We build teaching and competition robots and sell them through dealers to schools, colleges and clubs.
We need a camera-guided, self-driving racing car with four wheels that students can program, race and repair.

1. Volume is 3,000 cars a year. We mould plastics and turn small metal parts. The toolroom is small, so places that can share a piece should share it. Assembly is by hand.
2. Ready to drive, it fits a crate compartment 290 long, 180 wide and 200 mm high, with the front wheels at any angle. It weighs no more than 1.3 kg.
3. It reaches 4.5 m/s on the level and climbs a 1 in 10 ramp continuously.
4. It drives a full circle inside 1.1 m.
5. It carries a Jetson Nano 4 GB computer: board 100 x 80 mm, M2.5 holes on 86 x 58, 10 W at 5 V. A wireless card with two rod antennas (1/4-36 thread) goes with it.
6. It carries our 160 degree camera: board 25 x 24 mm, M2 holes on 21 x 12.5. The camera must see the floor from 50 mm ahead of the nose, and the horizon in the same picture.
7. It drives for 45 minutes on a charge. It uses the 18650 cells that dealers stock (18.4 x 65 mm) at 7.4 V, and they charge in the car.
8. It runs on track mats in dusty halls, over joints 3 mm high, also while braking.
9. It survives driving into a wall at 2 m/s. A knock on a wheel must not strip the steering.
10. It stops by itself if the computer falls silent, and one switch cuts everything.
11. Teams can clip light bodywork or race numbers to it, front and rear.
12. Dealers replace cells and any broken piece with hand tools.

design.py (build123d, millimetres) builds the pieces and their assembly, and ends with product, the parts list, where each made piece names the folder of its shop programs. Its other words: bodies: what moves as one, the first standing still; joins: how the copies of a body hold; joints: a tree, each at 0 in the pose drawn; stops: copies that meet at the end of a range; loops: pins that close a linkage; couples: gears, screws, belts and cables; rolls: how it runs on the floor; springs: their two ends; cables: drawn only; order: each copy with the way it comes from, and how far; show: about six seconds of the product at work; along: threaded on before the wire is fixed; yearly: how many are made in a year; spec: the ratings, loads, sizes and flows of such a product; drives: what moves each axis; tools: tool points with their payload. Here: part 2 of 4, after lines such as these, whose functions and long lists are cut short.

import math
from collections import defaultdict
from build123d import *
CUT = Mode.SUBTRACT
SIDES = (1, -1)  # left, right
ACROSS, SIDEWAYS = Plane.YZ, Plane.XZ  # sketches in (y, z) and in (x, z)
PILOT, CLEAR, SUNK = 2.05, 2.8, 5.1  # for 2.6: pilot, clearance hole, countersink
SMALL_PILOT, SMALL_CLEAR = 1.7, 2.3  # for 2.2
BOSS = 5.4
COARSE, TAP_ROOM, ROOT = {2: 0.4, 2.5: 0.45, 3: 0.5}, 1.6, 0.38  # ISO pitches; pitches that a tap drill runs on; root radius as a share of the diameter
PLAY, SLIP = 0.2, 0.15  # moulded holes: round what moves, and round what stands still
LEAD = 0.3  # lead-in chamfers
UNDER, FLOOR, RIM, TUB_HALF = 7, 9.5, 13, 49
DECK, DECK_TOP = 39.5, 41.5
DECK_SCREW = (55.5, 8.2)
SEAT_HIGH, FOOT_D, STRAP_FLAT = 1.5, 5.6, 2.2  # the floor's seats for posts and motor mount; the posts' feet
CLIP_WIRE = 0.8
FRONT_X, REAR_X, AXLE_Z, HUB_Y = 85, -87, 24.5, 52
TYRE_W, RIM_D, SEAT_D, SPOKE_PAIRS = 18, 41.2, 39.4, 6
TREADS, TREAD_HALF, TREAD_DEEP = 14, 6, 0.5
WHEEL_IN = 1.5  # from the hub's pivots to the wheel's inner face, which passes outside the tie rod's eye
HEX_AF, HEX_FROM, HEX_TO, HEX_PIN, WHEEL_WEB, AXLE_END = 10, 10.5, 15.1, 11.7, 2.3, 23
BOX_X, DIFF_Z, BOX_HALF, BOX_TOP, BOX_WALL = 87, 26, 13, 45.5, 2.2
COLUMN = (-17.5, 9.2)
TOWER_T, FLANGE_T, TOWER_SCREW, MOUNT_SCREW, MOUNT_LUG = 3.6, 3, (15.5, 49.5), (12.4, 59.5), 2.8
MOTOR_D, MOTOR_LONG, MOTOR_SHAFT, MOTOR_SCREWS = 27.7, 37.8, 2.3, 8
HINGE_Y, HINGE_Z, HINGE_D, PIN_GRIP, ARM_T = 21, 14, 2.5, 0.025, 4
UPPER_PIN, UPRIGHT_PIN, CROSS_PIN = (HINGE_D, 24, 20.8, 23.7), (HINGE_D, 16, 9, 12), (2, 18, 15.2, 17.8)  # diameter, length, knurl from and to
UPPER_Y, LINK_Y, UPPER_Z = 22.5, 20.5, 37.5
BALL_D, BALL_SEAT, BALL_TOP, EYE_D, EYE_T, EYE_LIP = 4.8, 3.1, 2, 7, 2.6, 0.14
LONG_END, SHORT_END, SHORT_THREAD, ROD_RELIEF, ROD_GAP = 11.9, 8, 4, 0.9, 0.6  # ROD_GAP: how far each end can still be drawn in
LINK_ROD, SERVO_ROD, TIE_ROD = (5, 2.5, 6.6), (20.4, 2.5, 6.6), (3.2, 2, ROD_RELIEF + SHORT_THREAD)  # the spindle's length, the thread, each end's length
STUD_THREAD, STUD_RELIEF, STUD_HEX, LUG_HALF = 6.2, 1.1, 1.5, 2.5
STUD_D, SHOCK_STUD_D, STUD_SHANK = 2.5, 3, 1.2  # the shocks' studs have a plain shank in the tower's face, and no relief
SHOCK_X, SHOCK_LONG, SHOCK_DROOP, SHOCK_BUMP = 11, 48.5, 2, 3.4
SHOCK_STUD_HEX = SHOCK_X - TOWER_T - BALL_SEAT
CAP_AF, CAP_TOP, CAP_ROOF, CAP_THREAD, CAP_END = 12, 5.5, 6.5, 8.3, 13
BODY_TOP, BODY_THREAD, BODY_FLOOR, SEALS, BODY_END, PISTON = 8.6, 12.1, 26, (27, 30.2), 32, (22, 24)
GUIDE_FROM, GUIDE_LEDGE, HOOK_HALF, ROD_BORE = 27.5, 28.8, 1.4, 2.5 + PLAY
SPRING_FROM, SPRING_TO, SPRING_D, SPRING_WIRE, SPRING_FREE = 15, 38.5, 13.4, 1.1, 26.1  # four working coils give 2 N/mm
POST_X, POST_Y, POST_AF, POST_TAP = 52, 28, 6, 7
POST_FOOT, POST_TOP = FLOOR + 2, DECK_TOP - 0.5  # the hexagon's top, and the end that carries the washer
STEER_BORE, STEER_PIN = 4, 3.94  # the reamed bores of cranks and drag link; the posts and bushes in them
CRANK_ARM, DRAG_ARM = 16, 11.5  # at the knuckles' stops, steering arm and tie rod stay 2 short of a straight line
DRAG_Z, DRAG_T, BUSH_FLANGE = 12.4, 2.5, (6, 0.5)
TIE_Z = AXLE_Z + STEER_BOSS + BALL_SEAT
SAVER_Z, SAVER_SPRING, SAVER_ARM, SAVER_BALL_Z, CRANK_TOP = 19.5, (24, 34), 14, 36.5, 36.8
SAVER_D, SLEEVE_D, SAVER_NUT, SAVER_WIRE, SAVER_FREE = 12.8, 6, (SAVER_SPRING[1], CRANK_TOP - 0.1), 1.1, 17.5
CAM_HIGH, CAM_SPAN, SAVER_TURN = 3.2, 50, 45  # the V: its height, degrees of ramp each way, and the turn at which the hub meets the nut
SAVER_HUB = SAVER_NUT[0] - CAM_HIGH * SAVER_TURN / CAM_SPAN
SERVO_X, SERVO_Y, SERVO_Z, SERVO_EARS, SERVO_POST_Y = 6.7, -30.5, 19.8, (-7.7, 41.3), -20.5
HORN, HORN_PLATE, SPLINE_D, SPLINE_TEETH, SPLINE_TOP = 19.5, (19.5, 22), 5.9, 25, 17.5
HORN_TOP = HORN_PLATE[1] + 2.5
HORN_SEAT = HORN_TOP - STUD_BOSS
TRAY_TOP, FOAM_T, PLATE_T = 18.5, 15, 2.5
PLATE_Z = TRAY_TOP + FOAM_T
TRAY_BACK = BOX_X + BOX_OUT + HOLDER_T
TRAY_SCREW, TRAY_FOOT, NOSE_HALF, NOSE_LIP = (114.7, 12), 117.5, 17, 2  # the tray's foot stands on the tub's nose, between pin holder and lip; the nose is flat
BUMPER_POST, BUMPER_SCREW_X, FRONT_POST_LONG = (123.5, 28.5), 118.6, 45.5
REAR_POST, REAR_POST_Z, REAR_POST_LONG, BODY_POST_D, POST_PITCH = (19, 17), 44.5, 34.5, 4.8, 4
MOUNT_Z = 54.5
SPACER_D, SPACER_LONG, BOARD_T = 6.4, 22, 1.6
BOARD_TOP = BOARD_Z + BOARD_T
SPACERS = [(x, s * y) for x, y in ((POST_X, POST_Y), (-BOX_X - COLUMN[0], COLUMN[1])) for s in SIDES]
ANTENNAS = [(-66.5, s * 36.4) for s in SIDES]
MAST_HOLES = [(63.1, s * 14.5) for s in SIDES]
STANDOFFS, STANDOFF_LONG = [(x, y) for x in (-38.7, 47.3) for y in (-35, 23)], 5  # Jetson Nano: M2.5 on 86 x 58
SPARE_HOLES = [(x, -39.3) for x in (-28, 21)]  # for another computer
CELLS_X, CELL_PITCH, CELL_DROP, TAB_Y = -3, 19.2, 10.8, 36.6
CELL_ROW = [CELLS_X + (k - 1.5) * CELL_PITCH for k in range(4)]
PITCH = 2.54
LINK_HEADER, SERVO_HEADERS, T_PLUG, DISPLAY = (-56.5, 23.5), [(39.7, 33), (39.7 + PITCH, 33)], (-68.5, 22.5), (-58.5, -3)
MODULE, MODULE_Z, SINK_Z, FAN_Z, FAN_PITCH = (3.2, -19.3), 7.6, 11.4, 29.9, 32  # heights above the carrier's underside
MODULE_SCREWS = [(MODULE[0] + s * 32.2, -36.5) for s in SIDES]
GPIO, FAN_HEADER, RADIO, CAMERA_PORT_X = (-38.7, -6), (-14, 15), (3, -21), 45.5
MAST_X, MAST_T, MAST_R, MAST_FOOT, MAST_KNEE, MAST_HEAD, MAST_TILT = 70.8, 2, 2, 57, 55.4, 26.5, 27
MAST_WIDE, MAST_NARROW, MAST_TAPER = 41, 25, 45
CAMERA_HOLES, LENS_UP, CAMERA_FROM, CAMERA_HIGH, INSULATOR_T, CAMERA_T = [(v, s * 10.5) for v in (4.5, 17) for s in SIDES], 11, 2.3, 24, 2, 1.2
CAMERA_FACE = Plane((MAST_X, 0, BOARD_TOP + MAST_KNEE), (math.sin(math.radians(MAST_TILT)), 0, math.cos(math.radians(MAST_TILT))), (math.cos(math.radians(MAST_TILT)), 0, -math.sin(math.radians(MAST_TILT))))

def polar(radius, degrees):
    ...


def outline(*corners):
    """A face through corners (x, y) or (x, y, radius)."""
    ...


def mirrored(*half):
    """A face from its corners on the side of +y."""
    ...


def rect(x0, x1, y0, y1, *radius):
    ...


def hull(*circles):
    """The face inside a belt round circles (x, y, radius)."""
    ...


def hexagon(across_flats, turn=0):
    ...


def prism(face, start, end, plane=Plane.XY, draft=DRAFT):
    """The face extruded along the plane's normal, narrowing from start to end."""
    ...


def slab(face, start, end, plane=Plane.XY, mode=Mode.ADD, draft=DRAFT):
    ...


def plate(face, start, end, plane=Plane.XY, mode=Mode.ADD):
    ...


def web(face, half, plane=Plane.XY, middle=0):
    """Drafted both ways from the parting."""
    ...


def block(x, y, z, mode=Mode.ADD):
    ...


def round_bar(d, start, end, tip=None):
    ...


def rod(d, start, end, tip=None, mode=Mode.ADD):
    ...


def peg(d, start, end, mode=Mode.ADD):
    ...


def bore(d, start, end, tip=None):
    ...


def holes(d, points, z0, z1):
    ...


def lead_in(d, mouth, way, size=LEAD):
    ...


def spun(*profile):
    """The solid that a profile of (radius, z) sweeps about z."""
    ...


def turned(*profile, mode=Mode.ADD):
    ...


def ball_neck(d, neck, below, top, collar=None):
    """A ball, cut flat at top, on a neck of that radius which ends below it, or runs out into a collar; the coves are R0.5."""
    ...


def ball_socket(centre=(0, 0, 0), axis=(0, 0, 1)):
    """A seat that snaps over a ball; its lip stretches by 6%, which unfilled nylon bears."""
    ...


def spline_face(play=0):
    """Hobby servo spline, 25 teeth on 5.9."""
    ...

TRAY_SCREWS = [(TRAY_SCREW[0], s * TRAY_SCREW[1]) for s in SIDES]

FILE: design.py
def stud(hexagon_high, d, relief):
    """The origin is the ball's centre."""
    seat, root = -BALL_SEAT - hexagon_high, ROOT * d
    neck = [(d / 2, seat - STUD_RELIEF), (root, seat - STUD_RELIEF), (root, seat)] if relief else [(d / 2, seat)]
    with BuildPart() as part:
        plate(hexagon(5), seat, -BALL_SEAT)
        turned((0, seat - STUD_THREAD), (root, seat - STUD_THREAD), (d / 2, seat - STUD_THREAD + d / 2 - root), *neck, (0, seat))
        add(ball_neck(BALL_D, 1.3, BALL_SEAT, 2.2, 2.2))
    return part.part


def make_ball_stud():
    return stud(STUD_HEX, STUD_D, True)


def make_shock_stud():
    return stud(SHOCK_STUD_HEX, SHOCK_STUD_D, False)


def link_rod_profile(length, d, reach):
    """One half: (radius, z) from the middle to the tip."""
    end, root = length / 2, ROOT * d
    return [(2.3, max(0.8, length * 0.16)), (1.6, end), (root, end), (root, end + ROD_RELIEF), (d / 2, end + ROD_RELIEF), (d / 2, end + reach - d / 2 + root), (root, end + reach), (0, end + reach)]


def link_rod(*sizes):
    """A turnbuckle: the thread toward -z is right-handed, that toward +z left-handed."""
    half = link_rod_profile(*sizes)
    with BuildPart() as part:
        turned(*half, *[(r, -z) for r, z in half[::-1]])
        bore(1.6, (-3, 0, 0), (3, 0, 0))  # for the setting pin
    return part.part


def make_link_rod():
    return link_rod(*LINK_ROD)


def make_servo_rod():
    return link_rod(*SERVO_ROD)


def make_tie_rod():
    return link_rod(*TIE_ROD)


def make_pin(d, length):
    with BuildPart() as pin:
        turned((0, 0), (0.4 * d, 0), (d / 2, d / 10), (d / 2, length - d / 10), (0.4 * d, length), (0, length))
    return pin.part


def make_upper_pin():  # its knurl bites into the tower
    return make_pin(*UPPER_PIN[:2])


def make_upright_pin():  # its knurl bites into the upright
    return make_pin(*UPRIGHT_PIN[:2])


def make_cross_pin():  # its knurl bites into the differential's case
    return make_pin(*CROSS_PIN[:2])


# Shocks: the origin is the upper ball, and z runs down the shock.

def make_shock_cap():
    with BuildPart() as cap:
        plate(hexagon(CAP_AF), CAP_TOP, CAP_END)
        turned((0, CAP_TOP), (6, CAP_TOP), (7, CAP_TOP + 0.6), (7, CAP_END), (0, CAP_END), mode=Mode.INTERSECT)
        turned((0, CAP_TOP), (4, CAP_TOP), (4, CAP_ROOF), (4.65, CAP_ROOF), (4.65, CAP_THREAD), (5, CAP_THREAD), (5, CAP_END), (0, CAP_END), mode=CUT)
    return cap.part


def make_shock_eye():
    with BuildPart() as eye:
        plate(hull((0, 0, EYE_D / 2), (0, 2.2, 3.55)), -EYE_T / 2, EYE_T / 2, ACROSS)
        turned((0, 4.2), (2.5, 4.2), (3.95, CAP_TOP - 0.2), (3.95, CAP_ROOF), (4.5, CAP_ROOF), (4.5, CAP_ROOF + 1), (0, CAP_ROOF + 1))
        ball_socket(axis=(1, 0, 0))
    return eye.part


def make_shock_bladder():
    top = CAP_ROOF + 1
    with BuildPart() as bladder:
        turned((2.4, top), (4.5, top), (4.5, BODY_TOP + 0.2), (3.3, BODY_TOP + 0.2), (3.2, 12, 2), (0, 12), (0, 11.1), (2.3, 11.1, 1.1))
    return bladder.part


def make_shock_body():
    with BuildPart() as body:
        turned((3.66, BODY_TOP), (4.6, BODY_TOP), (5, BODY_TOP + 0.4), (5, BODY_THREAD), (4.5, BODY_THREAD), (4.5, CAP_END + 0.3), (6.5, CAP_END + 0.3), (6.5, SPRING_FROM), (5.4, SPRING_FROM), (4.8, SPRING_FROM + 1.5),
               (4.8, GUIDE_FROM - 0.2), (3.5, GUIDE_FROM - 0.2), (3.5, GUIDE_LEDGE), (3.9, GUIDE_LEDGE), (3.9, BODY_END - 0.8), (3.5, BODY_END), (2.55, BODY_END),
               (2.55, SEALS[0]), (ROD_BORE / 2, SEALS[0]), (ROD_BORE / 2, BODY_FLOOR), (3.5, BODY_FLOOR))
    return body.part


def guide_windows():
    """The room over each hook, out through the guide's floor."""
    room = spun((3.3, GUIDE_LEDGE - 0.1), (4, GUIDE_LEDGE - 0.1), (4.05, BODY_END + 1), (3.2, BODY_END + 1))
    return room & prism(rect(-5, 5, -HOOK_HALF - 0.1, HOOK_HALF + 0.1), BODY_END + 1, GUIDE_FROM)


def make_shock_guide():
    """It keeps the seals in; two hooks catch 0.35 behind the body's ledge."""
    barb = GUIDE_LEDGE - 0.1
    with BuildPart() as guide:
        turned((ROD_BORE / 2, SEALS[1]), (2.4, SEALS[1]), (2.45, BODY_END), (4, BODY_END), (4.06, GUIDE_FROM), (4.74, GUIDE_FROM), (4.8, BODY_END), (4.6, BODY_END + 1), (ROD_BORE / 2, BODY_END + 1))
        add(spun((4.2, barb), (3.55, barb), (3.55, barb - 0.3), (4.2, GUIDE_FROM)) & prism(rect(-5, 5, -HOOK_HALF, HOOK_HALF), barb, GUIDE_FROM, draft=0))
        add(guide_windows(), mode=CUT)
        add([prism(rect(i * 3, i * 6, j * HOOK_HALF, j * (HOOK_HALF + 0.9)), GUIDE_FROM, BODY_END) for i in SIDES for j in SIDES], mode=CUT)
    return guide.part


def make_shock_piston():
    with BuildPart() as piston:
        turned((1.07, PISTON[0]), (3.4, PISTON[0]), (3.4, PISTON[1]), (1.07, PISTON[1]))
        holes(1, [(0, 2.25), (0, -2.25)], *PISTON)
    return piston.part


ROD_END = SHOCK_LONG - SHORT_END + SHORT_THREAD
ROD_STEP = SHOCK_LONG - SHORT_END - ROD_RELIEF


def make_shock_rod():
    top, clip = PISTON[0] - 1.2, PISTON[0] - 0.5
    with BuildPart() as part:
        turned((0, top), (1, top), (1, clip), (0.75, clip), (0.75, PISTON[0]), (1, PISTON[0]), (1, PISTON[1]), (1.25, PISTON[1]), (1.25, ROD_STEP - 0.25), (1, ROD_STEP),
               (0.76, ROD_STEP), (0.76, ROD_STEP + ROD_RELIEF), (1, ROD_STEP + ROD_RELIEF), (1, ROD_END - 0.24), (0.76, ROD_END), (0, ROD_END))
    return part.part


def make_spring_seat():
    stop, end = BODY_END + 1 + SHOCK_BUMP, SHOCK_LONG - SHORT_END
    with BuildPart() as seat:
        turned((ROD_BORE / 2, stop), (2.4, stop), (2.5, SPRING_TO), (4.3, SPRING_TO), (4.4, SPRING_TO - 1.2), (5.3, SPRING_TO - 1.2), (5.45, SPRING_TO), (6.5, SPRING_TO), (6.5, SPRING_TO + 1.2),
               (3.6, end), (3.4, end + 1.5), (2.4, end + 1.5), (2.4, end), (ROD_BORE / 2, end))
    return seat.part


def coil(outer, wire, length):
    with BuildPart() as spring:
        turned((outer / 2 - wire, 0), (outer / 2, 0), (outer / 2, length), (outer / 2 - wire, length))
    return spring.part


def make_shock_spring():
    return coil(SPRING_D, SPRING_WIRE, SPRING_TO - SPRING_FROM)


# Steering

# The servo saver is greased. Its spring presses with 23 N: the arm climbs the V from 0.15 to 0.22 N m, under the 0.42 that the servo gives here, and slides back from any angle.

def saver_cam():
    """Two lobes with helical flanks, toward +x and -x; their crests are flat for 2 degrees each way."""
    sections = []
    for share in (k / 6 for k in range(-1, 7)):
        half, z = 2 + CAM_SPAN * (1 - share), SAVER_Z + CAM_HIGH * share
        a, b, c, d = (Vector(*polar(radius, s * half), z) for radius, s in ((2.2, -1), (8, -1), (8, 1), (2.2, 1)))
        sections.append(Wire([Edge.make_line(a, b), Edge.make_three_point_arc(b, (8, 0, z), c), Edge.make_line(c, d), Edge.make_three_point_arc(d, (2.2, 0, z), a)]))
    lobe = Solid.make_loft(sections)
    return [lobe, lobe.rotate(Axis.Z, 180)]


CRANK_FOOT, CRANK_LOW = POST_FOOT + 0.05, DRAG_Z + DRAG_T + 0.1


def make_bellcrank():
    seat, rim, sleeve = TIE_Z - BALL_SEAT, SAVER_D / 2, SLEEVE_D / 2
    with BuildPart() as crank:
        turned((0, CRANK_FOOT), (3.8, CRANK_FOOT), (3.8, SAVER_Z - 2.4), (rim, SAVER_Z - 1.4), (rim, SAVER_Z), (sleeve, SAVER_Z), (sleeve, CRANK_TOP - LEAD), (sleeve - LEAD, CRANK_TOP), (0, CRANK_TOP))
        add([lobe & round_bar(SAVER_D - 0.2, (0, 0, SAVER_Z - 0.3), (0, 0, CRANK_TOP)) for lobe in saver_cam()])
        web(outline((3, CRANK_FOOT + 1), (5.5, CRANK_FOOT + 1), (7, CRANK_LOW + 0.2), (DRAG_ARM + 1, CRANK_LOW + 0.2), (CRANK_ARM + 1, seat - 4.8), (CRANK_ARM + 1, seat - 0.6), (DRAG_ARM + 1, seat - 0.6),
                    (rim + 0.9, SAVER_Z + 1.5), (rim + 0.5, SAVER_Z - 0.2), (3, SAVER_Z - 0.2)), 1.9, SIDEWAYS)
        rod(BOSS, (CRANK_ARM, 0, seat - 5), (CRANK_ARM, 0, seat))
        rod(BOSS, (DRAG_ARM, 0, CRANK_LOW), (DRAG_ARM, 0, CRANK_LOW + 6))
        bore(SMALL_PILOT, (CRANK_ARM, 0, seat), (CRANK_ARM, 0, seat - 5))
        bore(SMALL_PILOT, (DRAG_ARM, 0, CRANK_LOW), (DRAG_ARM, 0, CRANK_LOW + 7))
        bore(STEER_BORE, (0, 0, FLOOR), (0, 0, CRANK_TOP))
        lead_in(STEER_BORE, (0, 0, CRANK_FOOT), (0, 0, 1))
    return crank.part


SAVER_SPARE = SAVER_ARM - 4.6  # a second place for the ball


def make_saver_arm():
    """Its long hub rises inside the spring, and keeps it upright under the link's pull."""
    seat, rim, hole = SAVER_BALL_Z - BALL_SEAT, SAVER_D / 2, (SLEEVE_D + PLAY) / 2
    with BuildPart() as arm:
        turned((hole + LEAD, SAVER_Z), (rim, SAVER_Z), (rim, SAVER_SPRING[0]), (4.8, SAVER_SPRING[0]), (4.7, SAVER_HUB), (hole, SAVER_HUB), (hole, SAVER_Z + LEAD))
        web(outline((-5, SAVER_Z + 0.2), (-8.5, SAVER_Z + 0.2), (-SAVER_ARM, seat - 4.8), (-SAVER_ARM, seat - 0.6), (-SAVER_SPARE, seat - 0.6), (-rim - 1.2, seat - 4.8), (-rim - 0.5, SAVER_SPRING[0] - 0.2), (-5, SAVER_SPRING[0] - 0.2)), 1.8, ACROSS)
        for y, d, top in ((SAVER_ARM, BOSS, seat), (SAVER_SPARE, 4.6, seat - 0.3)):
            rod(d, (0, -y, seat - 5), (0, -y, top))
        holes(SMALL_PILOT, [(0, -SAVER_ARM), (0, -SAVER_SPARE)], seat - 5, seat)
        add(saver_cam(), mode=CUT)
    return arm.part


def make_saver_spring():
    return coil(SAVER_D, SAVER_WIRE, SAVER_SPRING[1] - SAVER_SPRING[0])


def make_saver_nut():
    """It sets the spring and ends the arm's rise; the steering plate above keeps it on."""
    with BuildPart() as nut:
        plate(hexagon(10), *SAVER_NUT)
        rod(SAVER_D + 0.2, (0, 0, SAVER_NUT[0]), (0, 0, SAVER_NUT[0] + 1.4))
        holes(SLEEVE_D, [(0, 0)], *SAVER_NUT)
    return nut.part


def make_steering_post():
    """The hexagon bears on the floor and a washer on the top, so that neither screw squeezes the crank."""
    radius = STEER_PIN / 2
    with BuildPart() as post:
        plate(hexagon(POST_AF), FLOOR, POST_FOOT)
        turned((0, POST_FOOT), (radius, POST_FOOT), (radius, POST_TOP - LEAD), (radius - 0.15, POST_TOP), (0, POST_TOP))
        for z, way in ((FLOOR, 1), (POST_TOP, -1)):
            bore(2.5, (0, 0, z), (0, 0, z + way * POST_TAP))
            bore(2.05, (0, 0, z), (0, 0, z + way * (POST_TAP + 1.5)))
    return post.part


def make_drag_link():
    with BuildPart() as link:
        slab(rect(-2, 2, -POST_Y, POST_Y), 0, DRAG_T)
        for s in SIDES:
            peg(6.8, (0, s * POST_Y, 0), (0, s * POST_Y, DRAG_T))
        holes(STEER_BORE, [(0, s * POST_Y) for s in SIDES], 0, DRAG_T)
    return link.part


BUSH_LONG = DRAG_T + 0.2


def make_link_bush():  # the drag link turns on it and lies on its flange
    (wide, thick), radius = BUSH_FLANGE, STEER_PIN / 2
    with BuildPart() as bush:
        turned((0, -thick), (wide / 2, -thick), (wide / 2, 0), (radius, 0), (radius, BUSH_LONG - LEAD), (radius - 0.1, BUSH_LONG), (0, BUSH_LONG))
        holes(2.25, [(0, 0)], -thick, BUSH_LONG)
    return bush.part


PLATE_UNDER, EYE_X = CRANK_TOP + 0.2, (64, BOX_X + COLUMN[0] + 0.8)


def make_steering_plate():
    x, y = BOX_X + COLUMN[0], COLUMN[1]
    with BuildPart() as part:
        plate(rect(POST_X, EYE_X[0], -13.6, 13.6, 1), PLATE_UNDER, DECK)
        plate(rect(58.9, x + 3.2, -13.6, 13.6, 1.5), DECK, DECK + 2.5)
        for s in SIDES:
            plate(hull((55.7, s * 10, 3.3), (55.9, s * 22, 3.3)), PLATE_UNDER, DECK)
            plate(hull((55.9, s * 22, 3.25), (POST_X, s * POST_Y, 3.7)), PLATE_UNDER, DECK)
            peg(9.2, (POST_X, s * POST_Y, PLATE_UNDER), (POST_X, s * POST_Y, DECK_TOP + 0.8))
            peg(BOSS, (DECK_SCREW[0], s * DECK_SCREW[1], PLATE_UNDER), (DECK_SCREW[0], s * DECK_SCREW[1], DECK - 6.5))
            block((EYE_X[0] + 1, EYE_X[1] - 1), (s * 13.3, s * UPPER_Y), (PLATE_UNDER, DECK + 0.8))
            rod(6, (EYE_X[0], s * UPPER_Y, UPPER_Z), (EYE_X[1], s * UPPER_Y, UPPER_Z))
            bore(HINGE_D + SLIP, (EYE_X[1], s * UPPER_Y, UPPER_Z), (EYE_X[0] + 2, s * UPPER_Y, UPPER_Z))
        holes(STEER_BORE, SPACERS[:2], PLATE_UNDER, POST_TOP)
        holes(SPACER_D + SLIP, SPACERS[:2], POST_TOP - 0.1, DECK_TOP + 1)  # for the washer, and the spacer's foot
        holes(PILOT, [(DECK_SCREW[0], s * DECK_SCREW[1]) for s in SIDES], DECK - 7, DECK)
        holes(3.2, [(x, s * y) for s in SIDES], DECK, DECK + 3)
    return part.part


def make_servo_post():
    with BuildPart() as post:
        rod(FOOT_D, (0, SERVO_POST_Y, FLOOR), (0, SERVO_POST_Y, DECK))
        web(rect(SERVO_Y + 1, SERVO_POST_Y, FLOOR + 0.6, SERVO_Z + 9), 1.2, ACROSS)
        block((-2.8, 2.8), (SERVO_Y, SERVO_Y + 2), (FLOOR, SERVO_Z + 9.5))
        for z in (SERVO_Z - 5, SERVO_Z + 5):
            rod(5.2, (0, SERVO_Y + 1, z), (0, SERVO_POST_Y, z))
            bore(PILOT, (0, SERVO_Y, z), (0, SERVO_Y + 7.5, z))
        bore(PILOT, (0, SERVO_POST_Y, FLOOR), (0, SERVO_POST_Y, DECK))
    return post.part


def make_servo_horn():
    """The origin is the servo's; the arm points to +y."""
    under, top = HORN_PLATE
    with BuildPart() as horn:
        slab(hull((0, 0, 5), (0, HORN - 1, 5)), under, top)
        slab(hull((0, HORN - 4.5, 2.8), (0, HORN, 2.8)), top, HORN_TOP)
        peg(BOSS, (0, HORN, under), (0, HORN, HORN_SEAT))
        peg(9.4, (0, 0, under), (0, 0, 13.5))
        plate(spline_face(0.02), 13.5, SPLINE_TOP, mode=CUT)
        holes(CLEAR, [(0, 0)], SPLINE_TOP, top)
        holes(5.4, [(0, 0)], under + 0.2, top)
        holes(2.5, [(0, HORN)], HORN_SEAT, HORN_TOP)
        holes(2, [(0, HORN - 4.5)], under, HORN_TOP)
    return horn.part


# Wheels: z runs outward from the inner face.

SPOKE_Z, WHEEL_SEAT = 14.4, HEX_TO - WHEEL_IN
LIP_Z = TYRE_W - 1.2


def make_wheel():
    seat, nut = SEAT_D / 2, WHEEL_SEAT + WHEEL_WEB
    with BuildPart() as wheel:
        spokes = [prism(hull((*polar(6.6, way * 13), 1.5), (*polar(18.3, way * 17), 1.2)), SPOKE_Z, TYRE_W, draft=7) for way in SIDES]
        add([spoke.rotate(Axis.Z, 90 + 360 * k / SPOKE_PAIRS) for k in range(SPOKE_PAIRS) for spoke in spokes])
        turned((0, nut), (5.2, nut), (5.4, nut + 0.6), (11, TYRE_W - 0.5, 20), (20, TYRE_W - 0.3), (20, TYRE_W + 1), (0, TYRE_W + 1), mode=CUT)
        turned((seat - 1.3, 0), (seat - 0.16, 0), (seat, LIP_Z), (RIM_D / 2, LIP_Z), (RIM_D / 2, TYRE_W, 0.4), (seat - 0.9, TYRE_W), (seat - 1.5, TYRE_W - 1), (seat - 1.6, SPOKE_Z))
        turned((0, WHEEL_SEAT - 3), (7.5, WHEEL_SEAT - 3), (7.7, SPOKE_Z), (7.2, nut + 0.5), (5.3, nut + 0.8), (5, nut), (0, nut))
        plate(hexagon(HEX_AF + SLIP), WHEEL_SEAT - 3, WHEEL_SEAT, mode=CUT)
        holes(4 + SLIP, [(0, 0)], 0, TYRE_W)
    return wheel.part


TYRE_ROOM = (2.2, 15, 23)  # the hollow: from, to, radius


def tread_groove(s):
    """One curved groove, from the tread's middle out to the shoulder."""
    middle, z = TYRE_W / 2, TYRE_W / 2 + s * TREAD_HALF
    with BuildSketch() as plan:
        with BuildLine():
            ThreePointArc((-7, middle + s * 0.6), (1, middle + s * 2.7), (6, z))
            Polyline((6, z), (6.6, z + s * 3), (7.3, z + s * 3), (7, z))
            ThreePointArc((7, z), (1.3, middle + s * 2), (-7, middle + s * 0.1))
            Line((-7, middle + s * 0.1), (-7, middle + s * 0.6))
        make_face()
    return prism(plan.sketch.face(), 20, 27, ACROSS, 0) - round_bar(2 * (AXLE_Z - TREAD_DEEP), (0, 0, 0), (0, 0, TYRE_W))


def make_tyre():
    seat, (low, high, room) = SEAT_D / 2, TYRE_ROOM
    grooves = [groove.rotate(Axis.Z, 360 * (k + s / 4) / TREADS) for s in SIDES for groove in [tread_groove(s)] for k in range(TREADS)]
    with BuildPart() as tyre:
        turned((seat - 0.1, 0.1), (AXLE_Z, 0.1, 2.4), (AXLE_Z, TYRE_W - 0.1, 2.4), (RIM_D / 2 + 0.05, TYRE_W - 0.1), (RIM_D / 2 + 0.05, LIP_Z - 0.02), (seat + 0.03, LIP_Z - 0.02),
               (seat + 0.02, high), (room, high, 0.6), (room, low, 0.6), (seat - 0.09, low))
        for z in (TYRE_W / 2 + s * TREAD_HALF for s in SIDES):
            turned((AXLE_Z - TREAD_DEEP - 0.1, z - 0.3), (AXLE_Z + 1, z - 0.45), (AXLE_Z + 1, z + 0.45), (AXLE_Z - TREAD_DEEP - 0.1, z + 0.3), mode=CUT)
        add(grooves, mode=CUT)
    return tyre.part


INSERT = (SEAT_D / 2 + 0.05, TYRE_ROOM[2] - 0.05, TYRE_ROOM[0] + 0.4, TYRE_ROOM[1] - 0.4)


def make_tyre_insert():
    inner, outer, low, high = INSERT
    with BuildPart() as insert:
        turned((inner, low), (outer, low), (outer, high), (inner, high))
    return insert.part


def make_wheel_hexagon():
    with BuildPart() as drive:
        plate(hexagon(HEX_AF), HEX_FROM + 0.4, HEX_TO)
        rod(6, (0, 0, HEX_FROM), (0, 0, HEX_FROM + 0.4))
        holes(5 + SLIP, [(0, 0)], HEX_FROM, HEX_TO)
        block((-4.2, 4.2), (-1 - SLIP / 2, 1 + SLIP / 2), (HEX_FROM, HEX_PIN + 1), CUT)
    return drive.part


# Bumper and body posts

BUMPER_BOSSES = [(BUMPER_POST[0], s * BUMPER_POST[1]) for s in SIDES]


def make_bumper_tray():
    """A hit goes through its back wall into the pin holder, and through its foot into the tub's lip; the screws only keep it down."""
    under = TRAY_TOP - 2.5
    with BuildPart() as tray:
        slab(mirrored((TRAY_BACK, NOSE_HALF), (117.4, 28, 3), (117.4, 49, 3), (125, 49, 4), (134, 26, 20), (137, 0)), TRAY_TOP, under)
        slab(rect(TRAY_BACK, TRAY_BACK + 2.5, -NOSE_HALF, NOSE_HALF), TRAY_TOP, FLOOR)
        for y in (-TRAY_SCREW[1], -4.5, 4.5, TRAY_SCREW[1]):
            plate(outline((TRAY_BACK + 1, FLOOR), (TRAY_FOOT, FLOOR), (TRAY_FOOT + 0.05, FLOOR + NOSE_LIP + 0.2), (129, under + 0.5), (TRAY_BACK + 1, under + 0.5)), y - 0.9, y + 0.9, SIDEWAYS)
        for x, y in TRAY_SCREWS:
            peg(BOSS + 0.1, (x, y, under), (x, y, FLOOR))
        holes(PILOT, TRAY_SCREWS, FLOOR, under + 0.3)
        for x, y in BUMPER_BOSSES:
            peg(9, (x, y, TRAY_TOP), (x, y, PLATE_Z))
            peg(5.9, (x, y, under), (x, y, PLATE_Z - 2), CUT)
        peg(5.6, (BUMPER_SCREW_X, 0, TRAY_TOP), (BUMPER_SCREW_X, 0, PLATE_Z))
        holes(CLEAR, BUMPER_BOSSES, under, PLATE_Z)
        peg(PILOT + 0.1, (BUMPER_SCREW_X, 0, PLATE_Z), (BUMPER_SCREW_X, 0, TRAY_TOP + 2), CUT)
    return tray.part


def make_bumper_foam():
    with BuildPart() as foam:
        slab(mirrored((111.7, 22, 3), (117, 31, 6), (115.5, 60, 5), (124, 60.5, 5), (137, 36, 60), (142.5, 14, 50)), 0, FOAM_T)
        for (x, y), d in (*[(boss, 9) for boss in BUMPER_BOSSES], ((BUMPER_SCREW_X, 0), 5.6)):
            bore(d, (x, y, 0), (x, y, FOAM_T), d + 0.4)
    return foam.part


def make_bumper_plate():
    top = PLATE_Z + PLATE_T
    with BuildPart() as part:
        slab(mirrored((112.5, 14.5, 3), (121.5, 34.5, 3.5), (129.5, 33, 4), (133.5, 10, 50)), PLATE_Z, top)
        for s in SIDES:
            plate(outline((116, s * 12, 1), (120, s * 20.5, 1), (126.5, s * 22, 1), (128.2, s * 8, 1)), PLATE_Z, top, mode=CUT)
        plate(mirrored((122.3, 5.3, 1), (129.3, 1.8, 1)), PLATE_Z, top, mode=CUT)
        holes(CLEAR, [*BUMPER_BOSSES, (BUMPER_SCREW_X, 0)], PLATE_Z, top)
    return part.part


def make_front_body_post():
    radius = BODY_POST_D / 2
    with BuildPart() as post:
        turned((PILOT / 2, 0), (radius + 0.3, 0), (radius, FRONT_POST_LONG, radius - 0.2), (0, FRONT_POST_LONG), (0, 6), (PILOT / 2, 6))
        add([round_bar(1.4, (-3, 0, z), (3, 0, z)) for z in (FRONT_POST_LONG - 4.5 - POST_PITCH * k for k in range(9))], mode=CUT)
    return post.part


def make_rear_body_post():
    radius = BODY_POST_D / 2
    with BuildPart() as post:
        turned((0, 0), (radius, 0, 0.5), (radius, REAR_POST_LONG, 0.8), (0, REAR_POST_LONG))
        add([round_bar(SMALL_PILOT, (-3, 0, z), (3, 0, z)) for z in (MOUNT_Z - REAR_POST_Z + POST_PITCH * k for k in range(-2, 6))], mode=CUT)
    return post.part

def make_body_mount():
    (x, y), (screw_y, screw_z) = REAR_POST, MOUNT_SCREW
    with BuildPart() as mount:
        web(mirrored((8.5, 8, 1), (TOWER_T + 0.1, 8.6), (TOWER_T + 0.1, 15.6), (12, 15.6), (x, y + 2), (x + 2, y - 2.5), (14.5, 8, 4)), 1.7, middle=MOUNT_Z)
        for s in SIDES:
            for way in SIDES:
                peg(8.4, (x, s * y, MOUNT_Z), (x, s * y, MOUNT_Z + way * 2.4))
            rod(4.6, (x, s * y, MOUNT_Z), (x + 4.4, s * y, MOUNT_Z))
            plate(outline((s * screw_y - 3.05, MOUNT_Z), (s * screw_y + 3.05, MOUNT_Z), (s * screw_y + 2.95, screw_z + 3, 2.8), (s * screw_y - 2.95, screw_z + 3, 2.8)), TOWER_T, TOWER_T + MOUNT_LUG, ACROSS)
            bore(CLEAR, (TOWER_T, s * screw_y, screw_z), (TOWER_T + MOUNT_LUG, s * screw_y, screw_z))
            bore(SMALL_CLEAR, (x, s * y, MOUNT_Z), (x + 4.4, s * y, MOUNT_Z))
        holes(BODY_POST_D + PLAY, [(x, s * y) for s in SIDES], MOUNT_Z - 4, MOUNT_Z + 4)
    return mount.part


# Power board, mast

def board_face():
    return mirrored((-73, 42.5, 2), (51.5, 42.5, 7), (51.5, 35), (53, 32.5, 3), (56.5, 30.5, 3), (57.5, 26, 2.5), (71, 26, 7))


CELL_TABS = [(x, s * TAB_Y) for x in CELL_ROW for s in SIDES]
T_TABS = [(T_PLUG[0], T_PLUG[1] + s * 3.4) for s in SIDES]
LINK_PINS = [(LINK_HEADER[0] + s * PITCH / 2, LINK_HEADER[1] + k * PITCH) for k in (-1, 0, 1) for s in SIDES]
SERVO_PINS = [(x, y + k * PITCH) for x, y in SERVO_HEADERS for k in (1, 0, -1)]
BOARD_HOLES = {2.7: SPACERS[:2], 2.8: SPARE_HOLES, 3.7: STANDOFFS, 3.2: SPACERS[2:] + MAST_HOLES, 6.5: ANTENNAS}


def make_power_board():
    with BuildPart() as board:
        plate(board_face(), 0, BOARD_T)
        for d, points in (*BOARD_HOLES.items(), (1.6, CELL_TABS), (3, T_TABS), (1, LINK_PINS + SERVO_PINS)):
            holes(d, points, 0, BOARD_T)
    return board.part


def mast_taper():
    """The three points of the arc that narrows the mast: (half width, height)."""
    start, step = MAST_R + MAST_T + 1, (MAST_WIDE - MAST_NARROW) / 2
    radius = ((MAST_TAPER - start) ** 2 + step ** 2) / (2 * step)
    middle = (start + MAST_TAPER) / 2
    return (MAST_WIDE / 2, start), (MAST_NARROW / 2 + radius - math.sqrt(radius ** 2 - (MAST_TAPER - middle) ** 2), middle), (MAST_NARROW / 2, MAST_TAPER)


def make_camera_mast():
    """The origin is on the board's top."""
    (up, out), back = polar(1, MAST_TILT), MAST_X - MAST_T
    tip = (MAST_X + MAST_HEAD * out, MAST_KNEE + MAST_HEAD * up)
    face = Plane(CAMERA_FACE.origin - Vector(0, 0, BOARD_TOP), CAMERA_FACE.x_dir, CAMERA_FACE.z_dir)
    with BuildPart() as mast:
        plate(outline((MAST_FOOT, 0), (MAST_X, 0, MAST_R + MAST_T), (MAST_X, MAST_KNEE, MAST_R), tip, (tip[0] - MAST_T * up, tip[1] + MAST_T * out),
                      (back, MAST_KNEE + MAST_T * math.tan(math.radians(MAST_TILT / 2)), MAST_R + MAST_T), (back, MAST_T, MAST_R), (MAST_FOOT, MAST_T)), -MAST_WIDE / 2, MAST_WIDE / 2, SIDEWAYS)
        for s in SIDES:
            arc = [(s * y, z) for y, z in mast_taper()]
            with BuildSketch() as waste:
                with BuildLine():
                    ThreePointArc(*arc)
                    Polyline(arc[2], (arc[2][0], 90), (s * 25, 90), (s * 25, arc[0][1]), arc[0])
                make_face()
            plate(waste.sketch.face(), 60, 90, ACROSS, CUT)
        fillet(mast.edges().filter_by(Axis.Z).group_by(Axis.X)[0], 3)
        fillet(mast.edges().filter_by(Axis((0, 0, 0), face.z_dir)).sort_by(Axis.Z)[-2:], 1.5)
        holes(3.2, MAST_HOLES, 0, MAST_T)
        add([face.location * round_bar(2.2, (x, y, -MAST_T), (x, y, 0)) for x, y in CAMERA_HOLES], mode=CUT)
    return mast.part


def insulator_face():
    with BuildSketch() as face:
        add(rect(CAMERA_FROM - 0.3, CAMERA_FROM + CAMERA_HIGH, -MAST_NARROW / 2 - 0.3, MAST_NARROW / 2 + 0.3, 0.5))
        with Locations(*CAMERA_HOLES):
            Circle(1.1, mode=CUT)
        with Locations(*[(LENS_UP, s * 9) for s in SIDES]):  # room for the lens holder's screws
            Circle(2.2, mode=CUT)
    return face.sketch.face()


def make_camera_insulator():
    with BuildPart() as insulator:
        plate(insulator_face(), 0, INSULATOR_T)
    return insulator.part


# Bought: screws, nuts, pins, bearings. Set screws and the other screws in metal threads go in with thread lock

def cross_recess(top, wide):
    for x, y in ((wide / 2, wide / 9), (wide / 9, wide / 2)):
        block((-x, x), (-y, y), (top - wide * 0.38, top), CUT)


def shank(d, length, tapping):
    return [(0, -length), (0.1 * d, -length), (d / 2, 0.8 * d - length)] if tapping else [(0, -length), (0.38 * d, -length), (d / 2, 0.12 * d - length)]


def make_pan_screw(d, length, tapping=False):
    head, high = (1.9 * d, 0.83 * d) if tapping else {2: (4, 1.6), 2.5: (5, 2.1), 3: (5.6, 2.4)}[d]
    with BuildPart() as screw:
        turned(*shank(d, length, tapping), (d / 2, 0), (head / 2, 0), (head / 2, high / 2), (head * 0.3, high), (0, high))
        cross_recess(high, head * 0.55)
    return screw.part


def make_flange_screw(d, length, flange):
    with BuildPart() as screw:
        turned(*shank(d, length, True), (d / 2, 0), (flange / 2, 0), (flange / 2, 0.5), (0.9 * d, 0.5), (0.85 * d, 1.2), (0.55 * d, 1.8), (0, 1.8))
        cross_recess(1.8, d)
    return screw.part


def make_sunk_screw(d, length, head, tapping=True):
    with BuildPart() as screw:
        turned(*shank(d, length, tapping), (d / 2, (d - head) / 2), (head / 2, 0), (0, 0))
        if tapping:
            cross_recess(0, head * 0.5)
        else:
            plate(hexagon(1.5), 0, -1.1, mode=CUT)
    return screw.part


def make_set_screw():
    with BuildPart() as screw:
        turned(*shank(3, 3, False), (1.5, 0), (0, 0))
        plate(hexagon(1.5), 0, -1.2, mode=CUT)
    return screw.part


def make_nut(d, across_flats, high, collar=0):
    with BuildPart() as nut:
        plate(hexagon(across_flats), 0, high)
        if collar:
            turned((0, high), (0.47 * across_flats, high), (0.47 * across_flats, high + collar, 0.6), (0, high + collar))
        holes(d, [(0, 0)], 0, high + collar)
    return nut.part


def make_inner_ring(inside, outside, wide):
    return coil(inside + 1, 0.5, wide)


def make_outer_ring(inside, outside, wide):
    race, shield = outside / 2 - 0.5, inside / 2 + 0.52
    with BuildPart() as ring:
        turned((outside / 2, 0), (outside / 2, wide), (race, wide), (race, wide - 0.2), (shield, wide - 0.2), (shield, 0.2), (race, 0.2), (race, 0))
    return ring.part


def make_o_ring():
    with BuildPart() as ring:
        Torus(2, 0.75)
    return ring.part


def make_e_clip():
    with BuildPart() as clip:
        turned((0.75, 0), (2, 0), (2, 0.4), (0.75, 0.4))
        block((0, 3), (-0.64, 0.64), (0, 0.4), CUT)
    return clip.part


def make_body_clip():
    with BuildPart() as clip:
        with BuildLine() as wire:
            FilletPolyline((6, 0), (-9, 0), (-9, 4.6), (-5, 4.6), (-2.6, 1.3), (0, 2.9), (2.6, 1.3), (5, 2.8), radius=(2.2, 2.2, 2, 1, 2.4, 1))
        with BuildSketch(Plane(wire.line @ 0, z_dir=wire.line % 0)):
            Circle(CLIP_WIRE / 2)
        sweep(path=wire.line)
    return clip.part


def make_spacer():
    return coil(SPACER_D, 1.6, SPACER_LONG)


def make_washer():
    return coil(6, 1.65, DECK_TOP - POST_TOP)


def make_standoff():
    with BuildPart() as standoff:
        turned((1.25, -1.4), (1.8, -1.4), (1.8, 0), (2.7, 0), (2.7, STANDOFF_LONG), (1.25, STANDOFF_LONG))
    return standoff.part


# Bought: motor, servo, speed controller

MOTOR_CAP, MOTOR_TAB, MOTOR_SHAFT_LONG, MOTOR_VENT = 2, 9.1, 14.5, -29.5


def make_motor_can():
    end, radius = MOTOR_CAP - MOTOR_LONG, MOTOR_D / 2
    with BuildPart() as can:
        turned((0, end), (radius, end), (radius, 0, 0.9), (5, 0), (5, 2), (0, 2))
        holes(MOTOR_SHAFT + 0.04, [(0, 0)], -6, 2)
        holes(2.5, [(s * MOTOR_SCREWS, 0) for s in SIDES], -6, 0)
        for s in SIDES:
            plate(hull((-4, MOTOR_VENT, 2), (4, MOTOR_VENT, 2)), s * radius, s * (radius - 3), ACROSS, CUT)
    return can.part


def make_motor_end_cap():
    with BuildPart() as cap:
        turned((0, MOTOR_CAP - MOTOR_LONG), (MOTOR_D / 2 - 0.3, MOTOR_CAP - MOTOR_LONG), (MOTOR_D / 2 - 0.3, -MOTOR_LONG, 0.8), (5, -MOTOR_LONG), (5, -MOTOR_LONG - 2.5), (0, -MOTOR_LONG - 2.5))
        for s in SIDES:
            block((s * MOTOR_TAB - 0.2, s * MOTOR_TAB + 0.2), (-1.4, 1.4), (-MOTOR_LONG, -MOTOR_LONG - 4))
    return cap.part


def make_motor_shaft():
    with BuildPart() as shaft:
        rod(MOTOR_SHAFT, (0, 0, -5.9), (0, 0, MOTOR_SHAFT_LONG))
    return shaft.part


SERVO_HOLES = [(x - SERVO_X, s * 5) for x in SERVO_EARS for s in SIDES]
SERVO_BACK, SERVO_FOOT, EAR_T = -10.1, -26.5, 2.5


def make_servo_case():
    """The origin is on the output's axis, under the ears."""
    with BuildPart() as case:
        plate(rect(SERVO_BACK, SERVO_BACK + 40.4, -10, 10, 1.2), SERVO_FOOT, 8)
        slab(rect(SERVO_BACK, SERVO_BACK + 38, -10, 10, 1.2), 8, 10, draft=15)
        plate(rect(-17, 37.2, -9.2, 9.2, 1), 0, EAR_T)
        rod(19, (0, 0, 10), (0, 0, 11.4), 18)
        rod(12.5, (0, 0, 11.4), (0, 0, 12.6))
        block((SERVO_BACK - 1.6, SERVO_BACK), (-3.2, 3.2), (SERVO_FOOT + 1.5, SERVO_FOOT + 5))
        for root, tip in ((SERVO_BACK, -16), (SERVO_BACK + 40.4, 36.2)):  # ribs on the ears
            plate(outline((root, EAR_T), (tip, EAR_T), (root, EAR_T + 2.2)), -0.7, 0.7, SIDEWAYS)
        for z in (SERVO_FOOT + 5.5, -2.5):  # seams of the three-part case
            add(prism(rect(SERVO_BACK - 1, SERVO_BACK + 41.4, -11, 11), z, z + 0.3, draft=0) - prism(rect(SERVO_BACK + 0.3, SERVO_BACK + 40.1, -9.7, 9.7, 0.9), z, z + 0.3, draft=0), mode=CUT)
        plate(rect(15, 26, -8, 8, 0.5), 9.8, 10, mode=CUT)  # the label's recess
        holes(3.2, SERVO_HOLES, 0, EAR_T)
        holes(6.1, [(0, 0)], 8, 13)
    return case.part


def make_servo_output():
    with BuildPart() as output:
        rod(6, (0, 0, 8.1), (0, 0, 13.2))
        plate(spline_face(), 13.2, SPLINE_TOP)
        holes(2.5, [(0, 0)], 11.5, SPLINE_TOP)
    return output.part


CONTROLLER, CONTROLLER_SIZE, TAPE_T = (-5, 32), (34, 24, 11.8), 1


def make_controller():
    (x, y), high = (size / 2 for size in CONTROLLER_SIZE[:2]), CONTROLLER_SIZE[2]
    with BuildPart() as controller:
        plate(rect(-x, x, -y, y, 2), 0, high)
        for k in range(-3, 4):
            block((3.4 * k - 1, 3.4 * k + 1), (-y + 2, y - 2), (high - 2, high), CUT)
    return controller.part


def make_foam_tape():
    with BuildPart() as tape:
        plate(rect(-15, 15, -10, 10), 0, TAPE_T)
    return tape.part


def make_battery_plug():
    """A mated pair of two-pole plugs."""
    with BuildPart() as plug:
        plate(rect(-15, 0, -7, 7, 0.8), 0, 8.5)
        plate(rect(0, 16, -5.8, 5.8, 0.8), 0, 7)
        block((-6, 10), (-2.5, 2.5), (7, 10))
    return plug.part


# Bought: cells, plugs, display. z = 0 is the face of the board that they stand on.

HOLDER_HALF, HOLDER_HIGH, CELL_D, CELL_LONG = 39, 21.5, 18.4, 65


def make_cell_holder():
    bays = [x - CELLS_X for x in CELL_ROW]
    with BuildPart() as holder:
        plate(rect(-HOLDER_HALF, HOLDER_HALF, -HOLDER_HALF, HOLDER_HALF, 0.8), 0, HOLDER_HIGH)
        block((-40, 40), (-HOLDER_HALF + 1.5, HOLDER_HALF - 1.5), (CELL_DROP + 3, HOLDER_HIGH), CUT)
        block((-40, 40), (-13, 13), (7, HOLDER_HIGH), CUT)
        add([round_bar(CELL_D + 0.35, (x, -HOLDER_HALF + 1.5, CELL_DROP), (x, HOLDER_HALF - 1.5, CELL_DROP)) for x in bays], mode=CUT)
        wall = [round_bar(2.2, (0, HOLDER_HALF - 1.6, 16.5), (0, HOLDER_HALF, 16.5)), prism(rect(-1.1, 1.1, HOLDER_HALF - 1.6, HOLDER_HALF), 0, 9.5, draft=0),
                prism(rect(-0.7, 0.7, TAB_Y - 0.4, HOLDER_HALF - 1.6), 0, 3, draft=0), *[prism(rect(x - 0.25, x + 0.25, HOLDER_HALF - 0.3, HOLDER_HALF), 0, HOLDER_HIGH, draft=0) for x in (-5.5, 5.5)]]
        add([Pos(x, 0) * Rot(0, 0, turn) * cut for x in bays for turn in (0, 180) for cut in wall], mode=CUT)
    return holder.part


def make_cell_contact():
    """A leaf that presses on the cell's end, 0.2 into it, and a tab through the board."""
    wall, end = HOLDER_HALF - 1.5, CELL_LONG / 2 - 0.2
    with BuildPart() as contact:
        plate(outline((wall, 5), (wall, 17), (wall - 1.5, 17), (end, CELL_DROP + 1), (end, CELL_DROP - 1.5), (end + 0.4, CELL_DROP - 1.5), (end + 0.4, CELL_DROP + 0.9), (wall - 1.3, 16.6), (wall - 0.4, 16.6), (wall - 0.4, 5)), -3, 3, ACROSS)
        plate(outline((wall, 5), (wall - 0.4, 5), (TAB_Y - 0.2, 3.5), (TAB_Y - 0.2, -3.2), (TAB_Y + 0.2, -3.2), (TAB_Y + 0.2, 3.4)), -0.6, 0.6, ACROSS)
    return contact.part


def make_cell():
    radius = CELL_D / 2
    with BuildPart() as cell:
        turned((0, 0), (radius, 0, 0.5), (radius, CELL_LONG - 1.2, 0.5), (3.3, CELL_LONG - 1.2), (3.3, CELL_LONG), (0, CELL_LONG))
    return cell.part


def pin_grid(columns, rows):
    return [((i - (columns - 1) / 2) * PITCH, (j - (rows - 1) / 2) * PITCH) for i in range(columns) for j in range(rows)]


def header_pins(points, z0, z1):
    add([Solid.make_box(0.64, 0.64, z1 - z0, Plane((x - 0.32, y - 0.32, z0))) for x, y in points])


HEADER_HIGH, PLUG_HIGH = 2.5, 14


def make_pin_header():
    with BuildPart() as header:
        plate(rect(-PITCH, PITCH, -1.5 * PITCH, 1.5 * PITCH, 0.4), 0, HEADER_HIGH)
        header_pins(pin_grid(2, 3), -3, HEADER_HIGH + 6)
    return header.part


def make_plug(columns, high=PLUG_HIGH):
    half = columns * PITCH / 2 - 0.03
    with BuildPart() as plug:
        block((-half, half), (-1.5 * PITCH, 1.5 * PITCH), (0, high))
        add([Solid.make_box(0.64, 0.64, 6.5, Plane((x - 0.32, y - 0.32, 0))) for x, y in pin_grid(columns, 3)], mode=CUT)
        add([Solid.make_box(0.3, 1.4, high / 4, Plane((x, y - 0.7, high / 3))) for x in (-half, half - 0.3) for _, y in pin_grid(1, 3)], mode=CUT)
    return plug.part


T_HIGH, T_BLADES = 9, [((-2, 2), (3, 3.8)), ((-0.4, 0.4), (-5.4, -1.4))]


def t_housing(high):
    plate(rect(-3.8, 3.8, -6.7, 6.7, 0.8), 0, high)
    for z in (high - 2, high - 3.6):
        for s in SIDES:
            block((s * 3.4, s * 3.8), (-4, 4), (z - 0.8, z), CUT)


def make_t_socket():
    with BuildPart() as socket:
        t_housing(T_HIGH)
        for s in SIDES:
            block((-1.3, 1.3), (s * 3.4 - 0.5, s * 3.4 + 0.5), (-3.6, 0))
        for x, y in T_BLADES:
            block(x, y, (T_HIGH - 6.5, T_HIGH), CUT)
    return socket.part


def make_t_plug():
    with BuildPart() as plug:
        t_housing(T_HIGH - 0.5)
        for x, y in T_BLADES:
            block(x, y, (-6, 0))
    return plug.part


def make_display():
    with BuildPart() as display:
        plate(rect(-5.75, 5.75, -15, 15), 0, 0.8)
        plate(rect(-5.75, 5.75, -11.6, 15), 0.8, 1.5)
        plate(rect(-4.5, 4.5, -17, -15), 0, 0.6)
    return display.part


def make_microcontroller():
    with BuildPart() as chip:
        plate(rect(-3.5, 3.5, -3.5, 3.5), 0, 1.6)
        for pin in (0.8 * (k - 3.5) for k in range(8)):
            block((pin - 0.18, pin + 0.18), (-4.5, 4.5), (0, 0.2))
            block((-4.5, 4.5), (pin - 0.18, pin + 0.18), (0, 0.2))
    return chip.part


# Bought: the computer. z = 0 is the carrier's underside.

MODULE_T, MODULE_Y, RADIO_Z, RADIO_SCREW = 1.2, (-39.5, 5.5), 3.2, (RADIO[0], RADIO[1] - 15)
PORTS = ((25, 17, 18.5), (7, 14.5, 15.6), (-9.5, 14.5, 15.6), (-27, 16, 13.5))  # display, two double USB, network: x, width, height
PORT_EDGE, JACK_X, RIBBON_W, RIBBON_T = 41, 43, 16, 0.3
BUTTON_PINS, BUTTON_Y = [16 + k * PITCH for k in range(7)], -33
CHIPS = [(x, -36.5, 3, 1.6) for x in (-23, -18, -13)] + [(-44, 28, 4, 1), (-40.5, 32, 3, 1.6), (2, 15, 7, 1), (20, 19, 5, 2.8), (40, 16, 5, 2.8)]  # x, y, width, height


def make_carrier():
    (x, y), (fan_x, fan_y), top, pins = GPIO, FAN_HEADER, BOARD_T, make_header_pins()
    with BuildPart() as carrier:
        plate(rect(-47.7, 52.3, -39.5, 40, 3), 0, top)
        block((x - PITCH, x + PITCH), (y - 10 * PITCH, y + 10 * PITCH), (top, top + HEADER_HIGH))
        block((MODULE[0] - 37, MODULE[0] + 37), (MODULE_Y[1] - 3.5, MODULE_Y[1] + 3), (top, MODULE_Z + 2.8))
        block((MODULE[0] - 34.85, MODULE[0] + 34.85), (MODULE_Y[1] - 4, MODULE_Y[1]), (MODULE_Z, MODULE_Z + MODULE_T), CUT)
        block((RADIO[0] - 11.8, RADIO[0] + 11.8), (RADIO[1] + 12, RADIO[1] + 18), (top, RADIO_Z + 1.8))
        block((RADIO[0] - 11, RADIO[0] + 11), (RADIO[1] + 12, RADIO[1] + 15), (RADIO_Z, RADIO_Z + 0.8), CUT)
        rod(4.4, (*RADIO_SCREW, top), (*RADIO_SCREW, RADIO_Z))
        holes(2, [RADIO_SCREW], 0, RADIO_Z)
        for y in (0, -21.5):  # camera sockets
            block((CAMERA_PORT_X - 2, CAMERA_PORT_X + 2), (y - 10.2, y + 10.2), (top, top + 5.5))
            block((CAMERA_PORT_X - RIBBON_T / 2, CAMERA_PORT_X + RIBBON_T / 2), (y - RIBBON_W / 2, y + RIBBON_W / 2), (top + 1, top + 5.5), CUT)
        block((JACK_X - 4.5, JACK_X + 4.5), (26.5, PORT_EDGE), (top, top + 11))
        bore(6.3, (JACK_X, PORT_EDGE, top + 6.5), (JACK_X, 31, top + 6.5))
        block((fan_x - 5, fan_x + 5), (fan_y - 2, fan_y + 2), (top, top + HEADER_HIGH))
        block((BUTTON_PINS[0] - PITCH / 2, BUTTON_PINS[-1] + PITCH / 2), (BUTTON_Y, BUTTON_Y + PITCH), (top, top + HEADER_HIGH))
        for chip_x, chip_y, wide, high in CHIPS:
            block((chip_x - wide / 2, chip_x + wide / 2), (chip_y - wide / 2, chip_y + wide / 2), (top, top + high))
        holes(2.7, STANDOFFS, 0, top)
        add(pins, mode=CUT)
    return carrier.part


def make_ports():
    """Socket shells, and the module's posts and latches."""
    with BuildPart() as ports:
        for x, wide, high in PORTS:
            block((x - wide / 2, x + wide / 2), (PORT_EDGE - (21 if x < -20 else 17.5), PORT_EDGE), (BOARD_T, BOARD_T + high))
            for z0, z1 in ((2, 11),) if x < -20 else ((1.2, 6.4), (high - 6, high - 0.8)):
                block((x - wide / 2 + 1, x + wide / 2 - 1), (PORT_EDGE - 10, PORT_EDGE), (BOARD_T + z0, BOARD_T + z1), CUT)
            if x > -20:
                for s in SIDES:
                    block((x + s * 2.4, x + s * 3), (PORT_EDGE - 11, PORT_EDGE - 3), (BOARD_T + high - 0.4, BOARD_T + high), CUT)
        block((-44.7, -37.3), (PORT_EDGE - 5.5, PORT_EDGE), (BOARD_T, BOARD_T + 2.8))
        block((-44.3, -37.7), (PORT_EDGE - 4, PORT_EDGE), (BOARD_T + 0.4, BOARD_T + 2.4), CUT)
        for x, y in MODULE_SCREWS:
            add(Pos(x, y) * prism(hexagon(4.5), BOARD_T, MODULE_Z, draft=0))
        for x in (MODULE[0] + s * 36 for s in SIDES):
            block((x - 0.6, x + 0.6), (MODULE_Y[1] - 21, MODULE_Y[1] - 3.5), (MODULE_Z - 0.5, MODULE_Z + 2))
            block((x - 0.6, x + 0.6), (MODULE_Y[1] - 8, MODULE_Y[1] - 3.5), (BOARD_T, MODULE_Z))
        holes(2.5, MODULE_SCREWS, BOARD_T + 0.5, MODULE_Z)
    return ports.part


def make_header_pins():
    base = BOARD_T + HEADER_HIGH
    with BuildPart() as pins:
        header_pins([(GPIO[0] + x, GPIO[1] + y) for x, y in pin_grid(2, 20)] + [(FAN_HEADER[0] + x, FAN_HEADER[1]) for x, _ in pin_grid(3, 1)], BOARD_T, base + 6)
        for x in BUTTON_PINS:
            block((x - 0.32, x + 0.32), (BUTTON_Y - 6, BUTTON_Y + PITCH), (base - 1.57, base - 0.93))
    return pins.part


def make_module():
    x, y = MODULE
    with BuildPart() as module:
        plate(rect(x - 34.8, x + 34.8, *MODULE_Y), MODULE_Z, MODULE_Z + MODULE_T)
        plate(rect(x - 22, x + 22, y - 13, y + 13), MODULE_Z + MODULE_T, SINK_Z)
        holes(2.7, MODULE_SCREWS, MODULE_Z, SINK_Z)
    return module.part


FAN_HOLES = [(i * FAN_PITCH / 2, j * FAN_PITCH / 2) for i in SIDES for j in SIDES]


def make_module_sink():
    high = FAN_Z - SINK_Z
    fins = [(2.9 * k, 3.9 * k, high) for k in range(-3, 4)] + [(s * root, s * tip, z) for s in SIDES for root, tip, z in ((11.4, 14.6, high - 1), (14, 19.2, high - 5), (17, 19.3, high - 10.5))]
    with BuildPart() as sink:
        add([prism(outline((root - 0.6, 2), (root + 0.6, 2), (tip + 0.45, z), (tip - 0.45, z)), -29, 29, ACROSS, 0) for root, tip, z in fins])
        block((-29, 29), (-19.7, 19.7), (0, 3))
        for s in SIDES:
            block((-29, 29), (s * 13.6, s * 19.7), (high - 2.6, high))
        holes(PILOT, FAN_HOLES, high - 4.5, high)
    return sink.part


def make_radio():
    with BuildPart() as card:
        plate(rect(-11, 11, -15, 15), 0, 0.8)
        plate(rect(-9.5, 9.5, -9.5, 10, 0.5), 0.8, 2.2)
        for s in SIDES:
            rod(2, (s * 6.5, -12.5, 0.8), (s * 6.5, -12.5, 2))
        holes(2.4, [(0, -15)], 0, 0.8)
    return card.part


FAN_SEAT = 8


def make_fan_frame():
    with BuildPart() as frame:
        plate(rect(-20, 20, -20, 20, 3.5), 0, 10)
        holes(38.4, [(0, 0)], 0, 10)
        rod(22, (0, 0, 0), (0, 0, 1.4))
        add([prism(rect(10, 19.4, -1, 1), 0, 1.4, draft=0).rotate(Axis.Z, 20 + 90 * k) for k in range(4)])
        rod(6, (0, 0, 1.4), (0, 0, 7))
        holes(3, FAN_HOLES, 0, 10)
        holes(5.6, FAN_HOLES, FAN_SEAT, 10)
        block((8, 12), (-20, -18.5), (0, 3), CUT)  # the lead's notch
    return frame.part


def make_fan_rotor():
    blade = prism(outline((-4.2, 2), (-3.2, 2), (4.2, 9.2), (3.2, 9.2)), 9, 19, ACROSS, 0) & round_bar(37, (0, 0, 0), (0, 0, 10))
    with BuildPart() as rotor:
        turned((3.05, 1.8), (11, 1.8), (11, 9.7, 0.6), (1.5, 9.7), (1.2, 9.3), (0, 9.3), (0, 7.1), (3.05, 7.1))
        add([blade.rotate(Axis.Z, 40 * k) for k in range(9)])
    return rotor.part


# Bought: antennas, camera, ribbon

SMA, SMA_TOP, ANTENNA_FROM, ANTENNA_LONG = 6.35, 9, 2.1, 108.3  # 1/4-36; heights above the board


def make_antenna_socket():
    with BuildPart() as socket:
        plate(hexagon(8), -BOARD_T - 2, -BOARD_T)
        turned((0, -9), (1.4, -9), (1.4, -5.5), (2.4, -5.5), (2.4, -BOARD_T), (SMA / 2, -BOARD_T), (SMA / 2, SMA_TOP), (0, SMA_TOP))
    return socket.part


def make_antenna():
    top, deep = ANTENNA_LONG, SMA_TOP - ANTENNA_FROM
    with BuildPart() as antenna:
        turned((SMA / 2, 0), (4.6, 0), (4.6, 1), (5, 1), (5, 7.2), (4.5, 7.6), (4.8, 8), (4.8, 18.6), (4.3, 18.8), (4.7, 19), (4.7, 38), (3.9, 55), (3.9, top - 11), (3.7, top - 10.8), (3.9, top - 10.6),
               (3.9, top - 8.4), (3.7, top - 8.2), (3.9, top - 8), (3.9, top, 3.5), (0, top), (0, deep), (SMA / 2, deep))
        add([Solid.make_box(1, 0.6, 6.2, Plane((4.65, -0.3, 1))).rotate(Axis.Z, 20 * k) for k in range(18)], mode=CUT)
        for s in SIDES:
            bore(2, (s * 4.2, 0, 23.5), (s * 5, 0, 23.5))  # the hinge's rivet
        block((-2.2, 2.2), (-5, -3.2), (19, 28), CUT)
    return antenna.part


CAMERA_TOP, CAMERA_SOCKET, LENS_TIP = CAMERA_FROM + CAMERA_HIGH, 20.5, 17
RIBBON_Z = CAMERA_T + 1.2
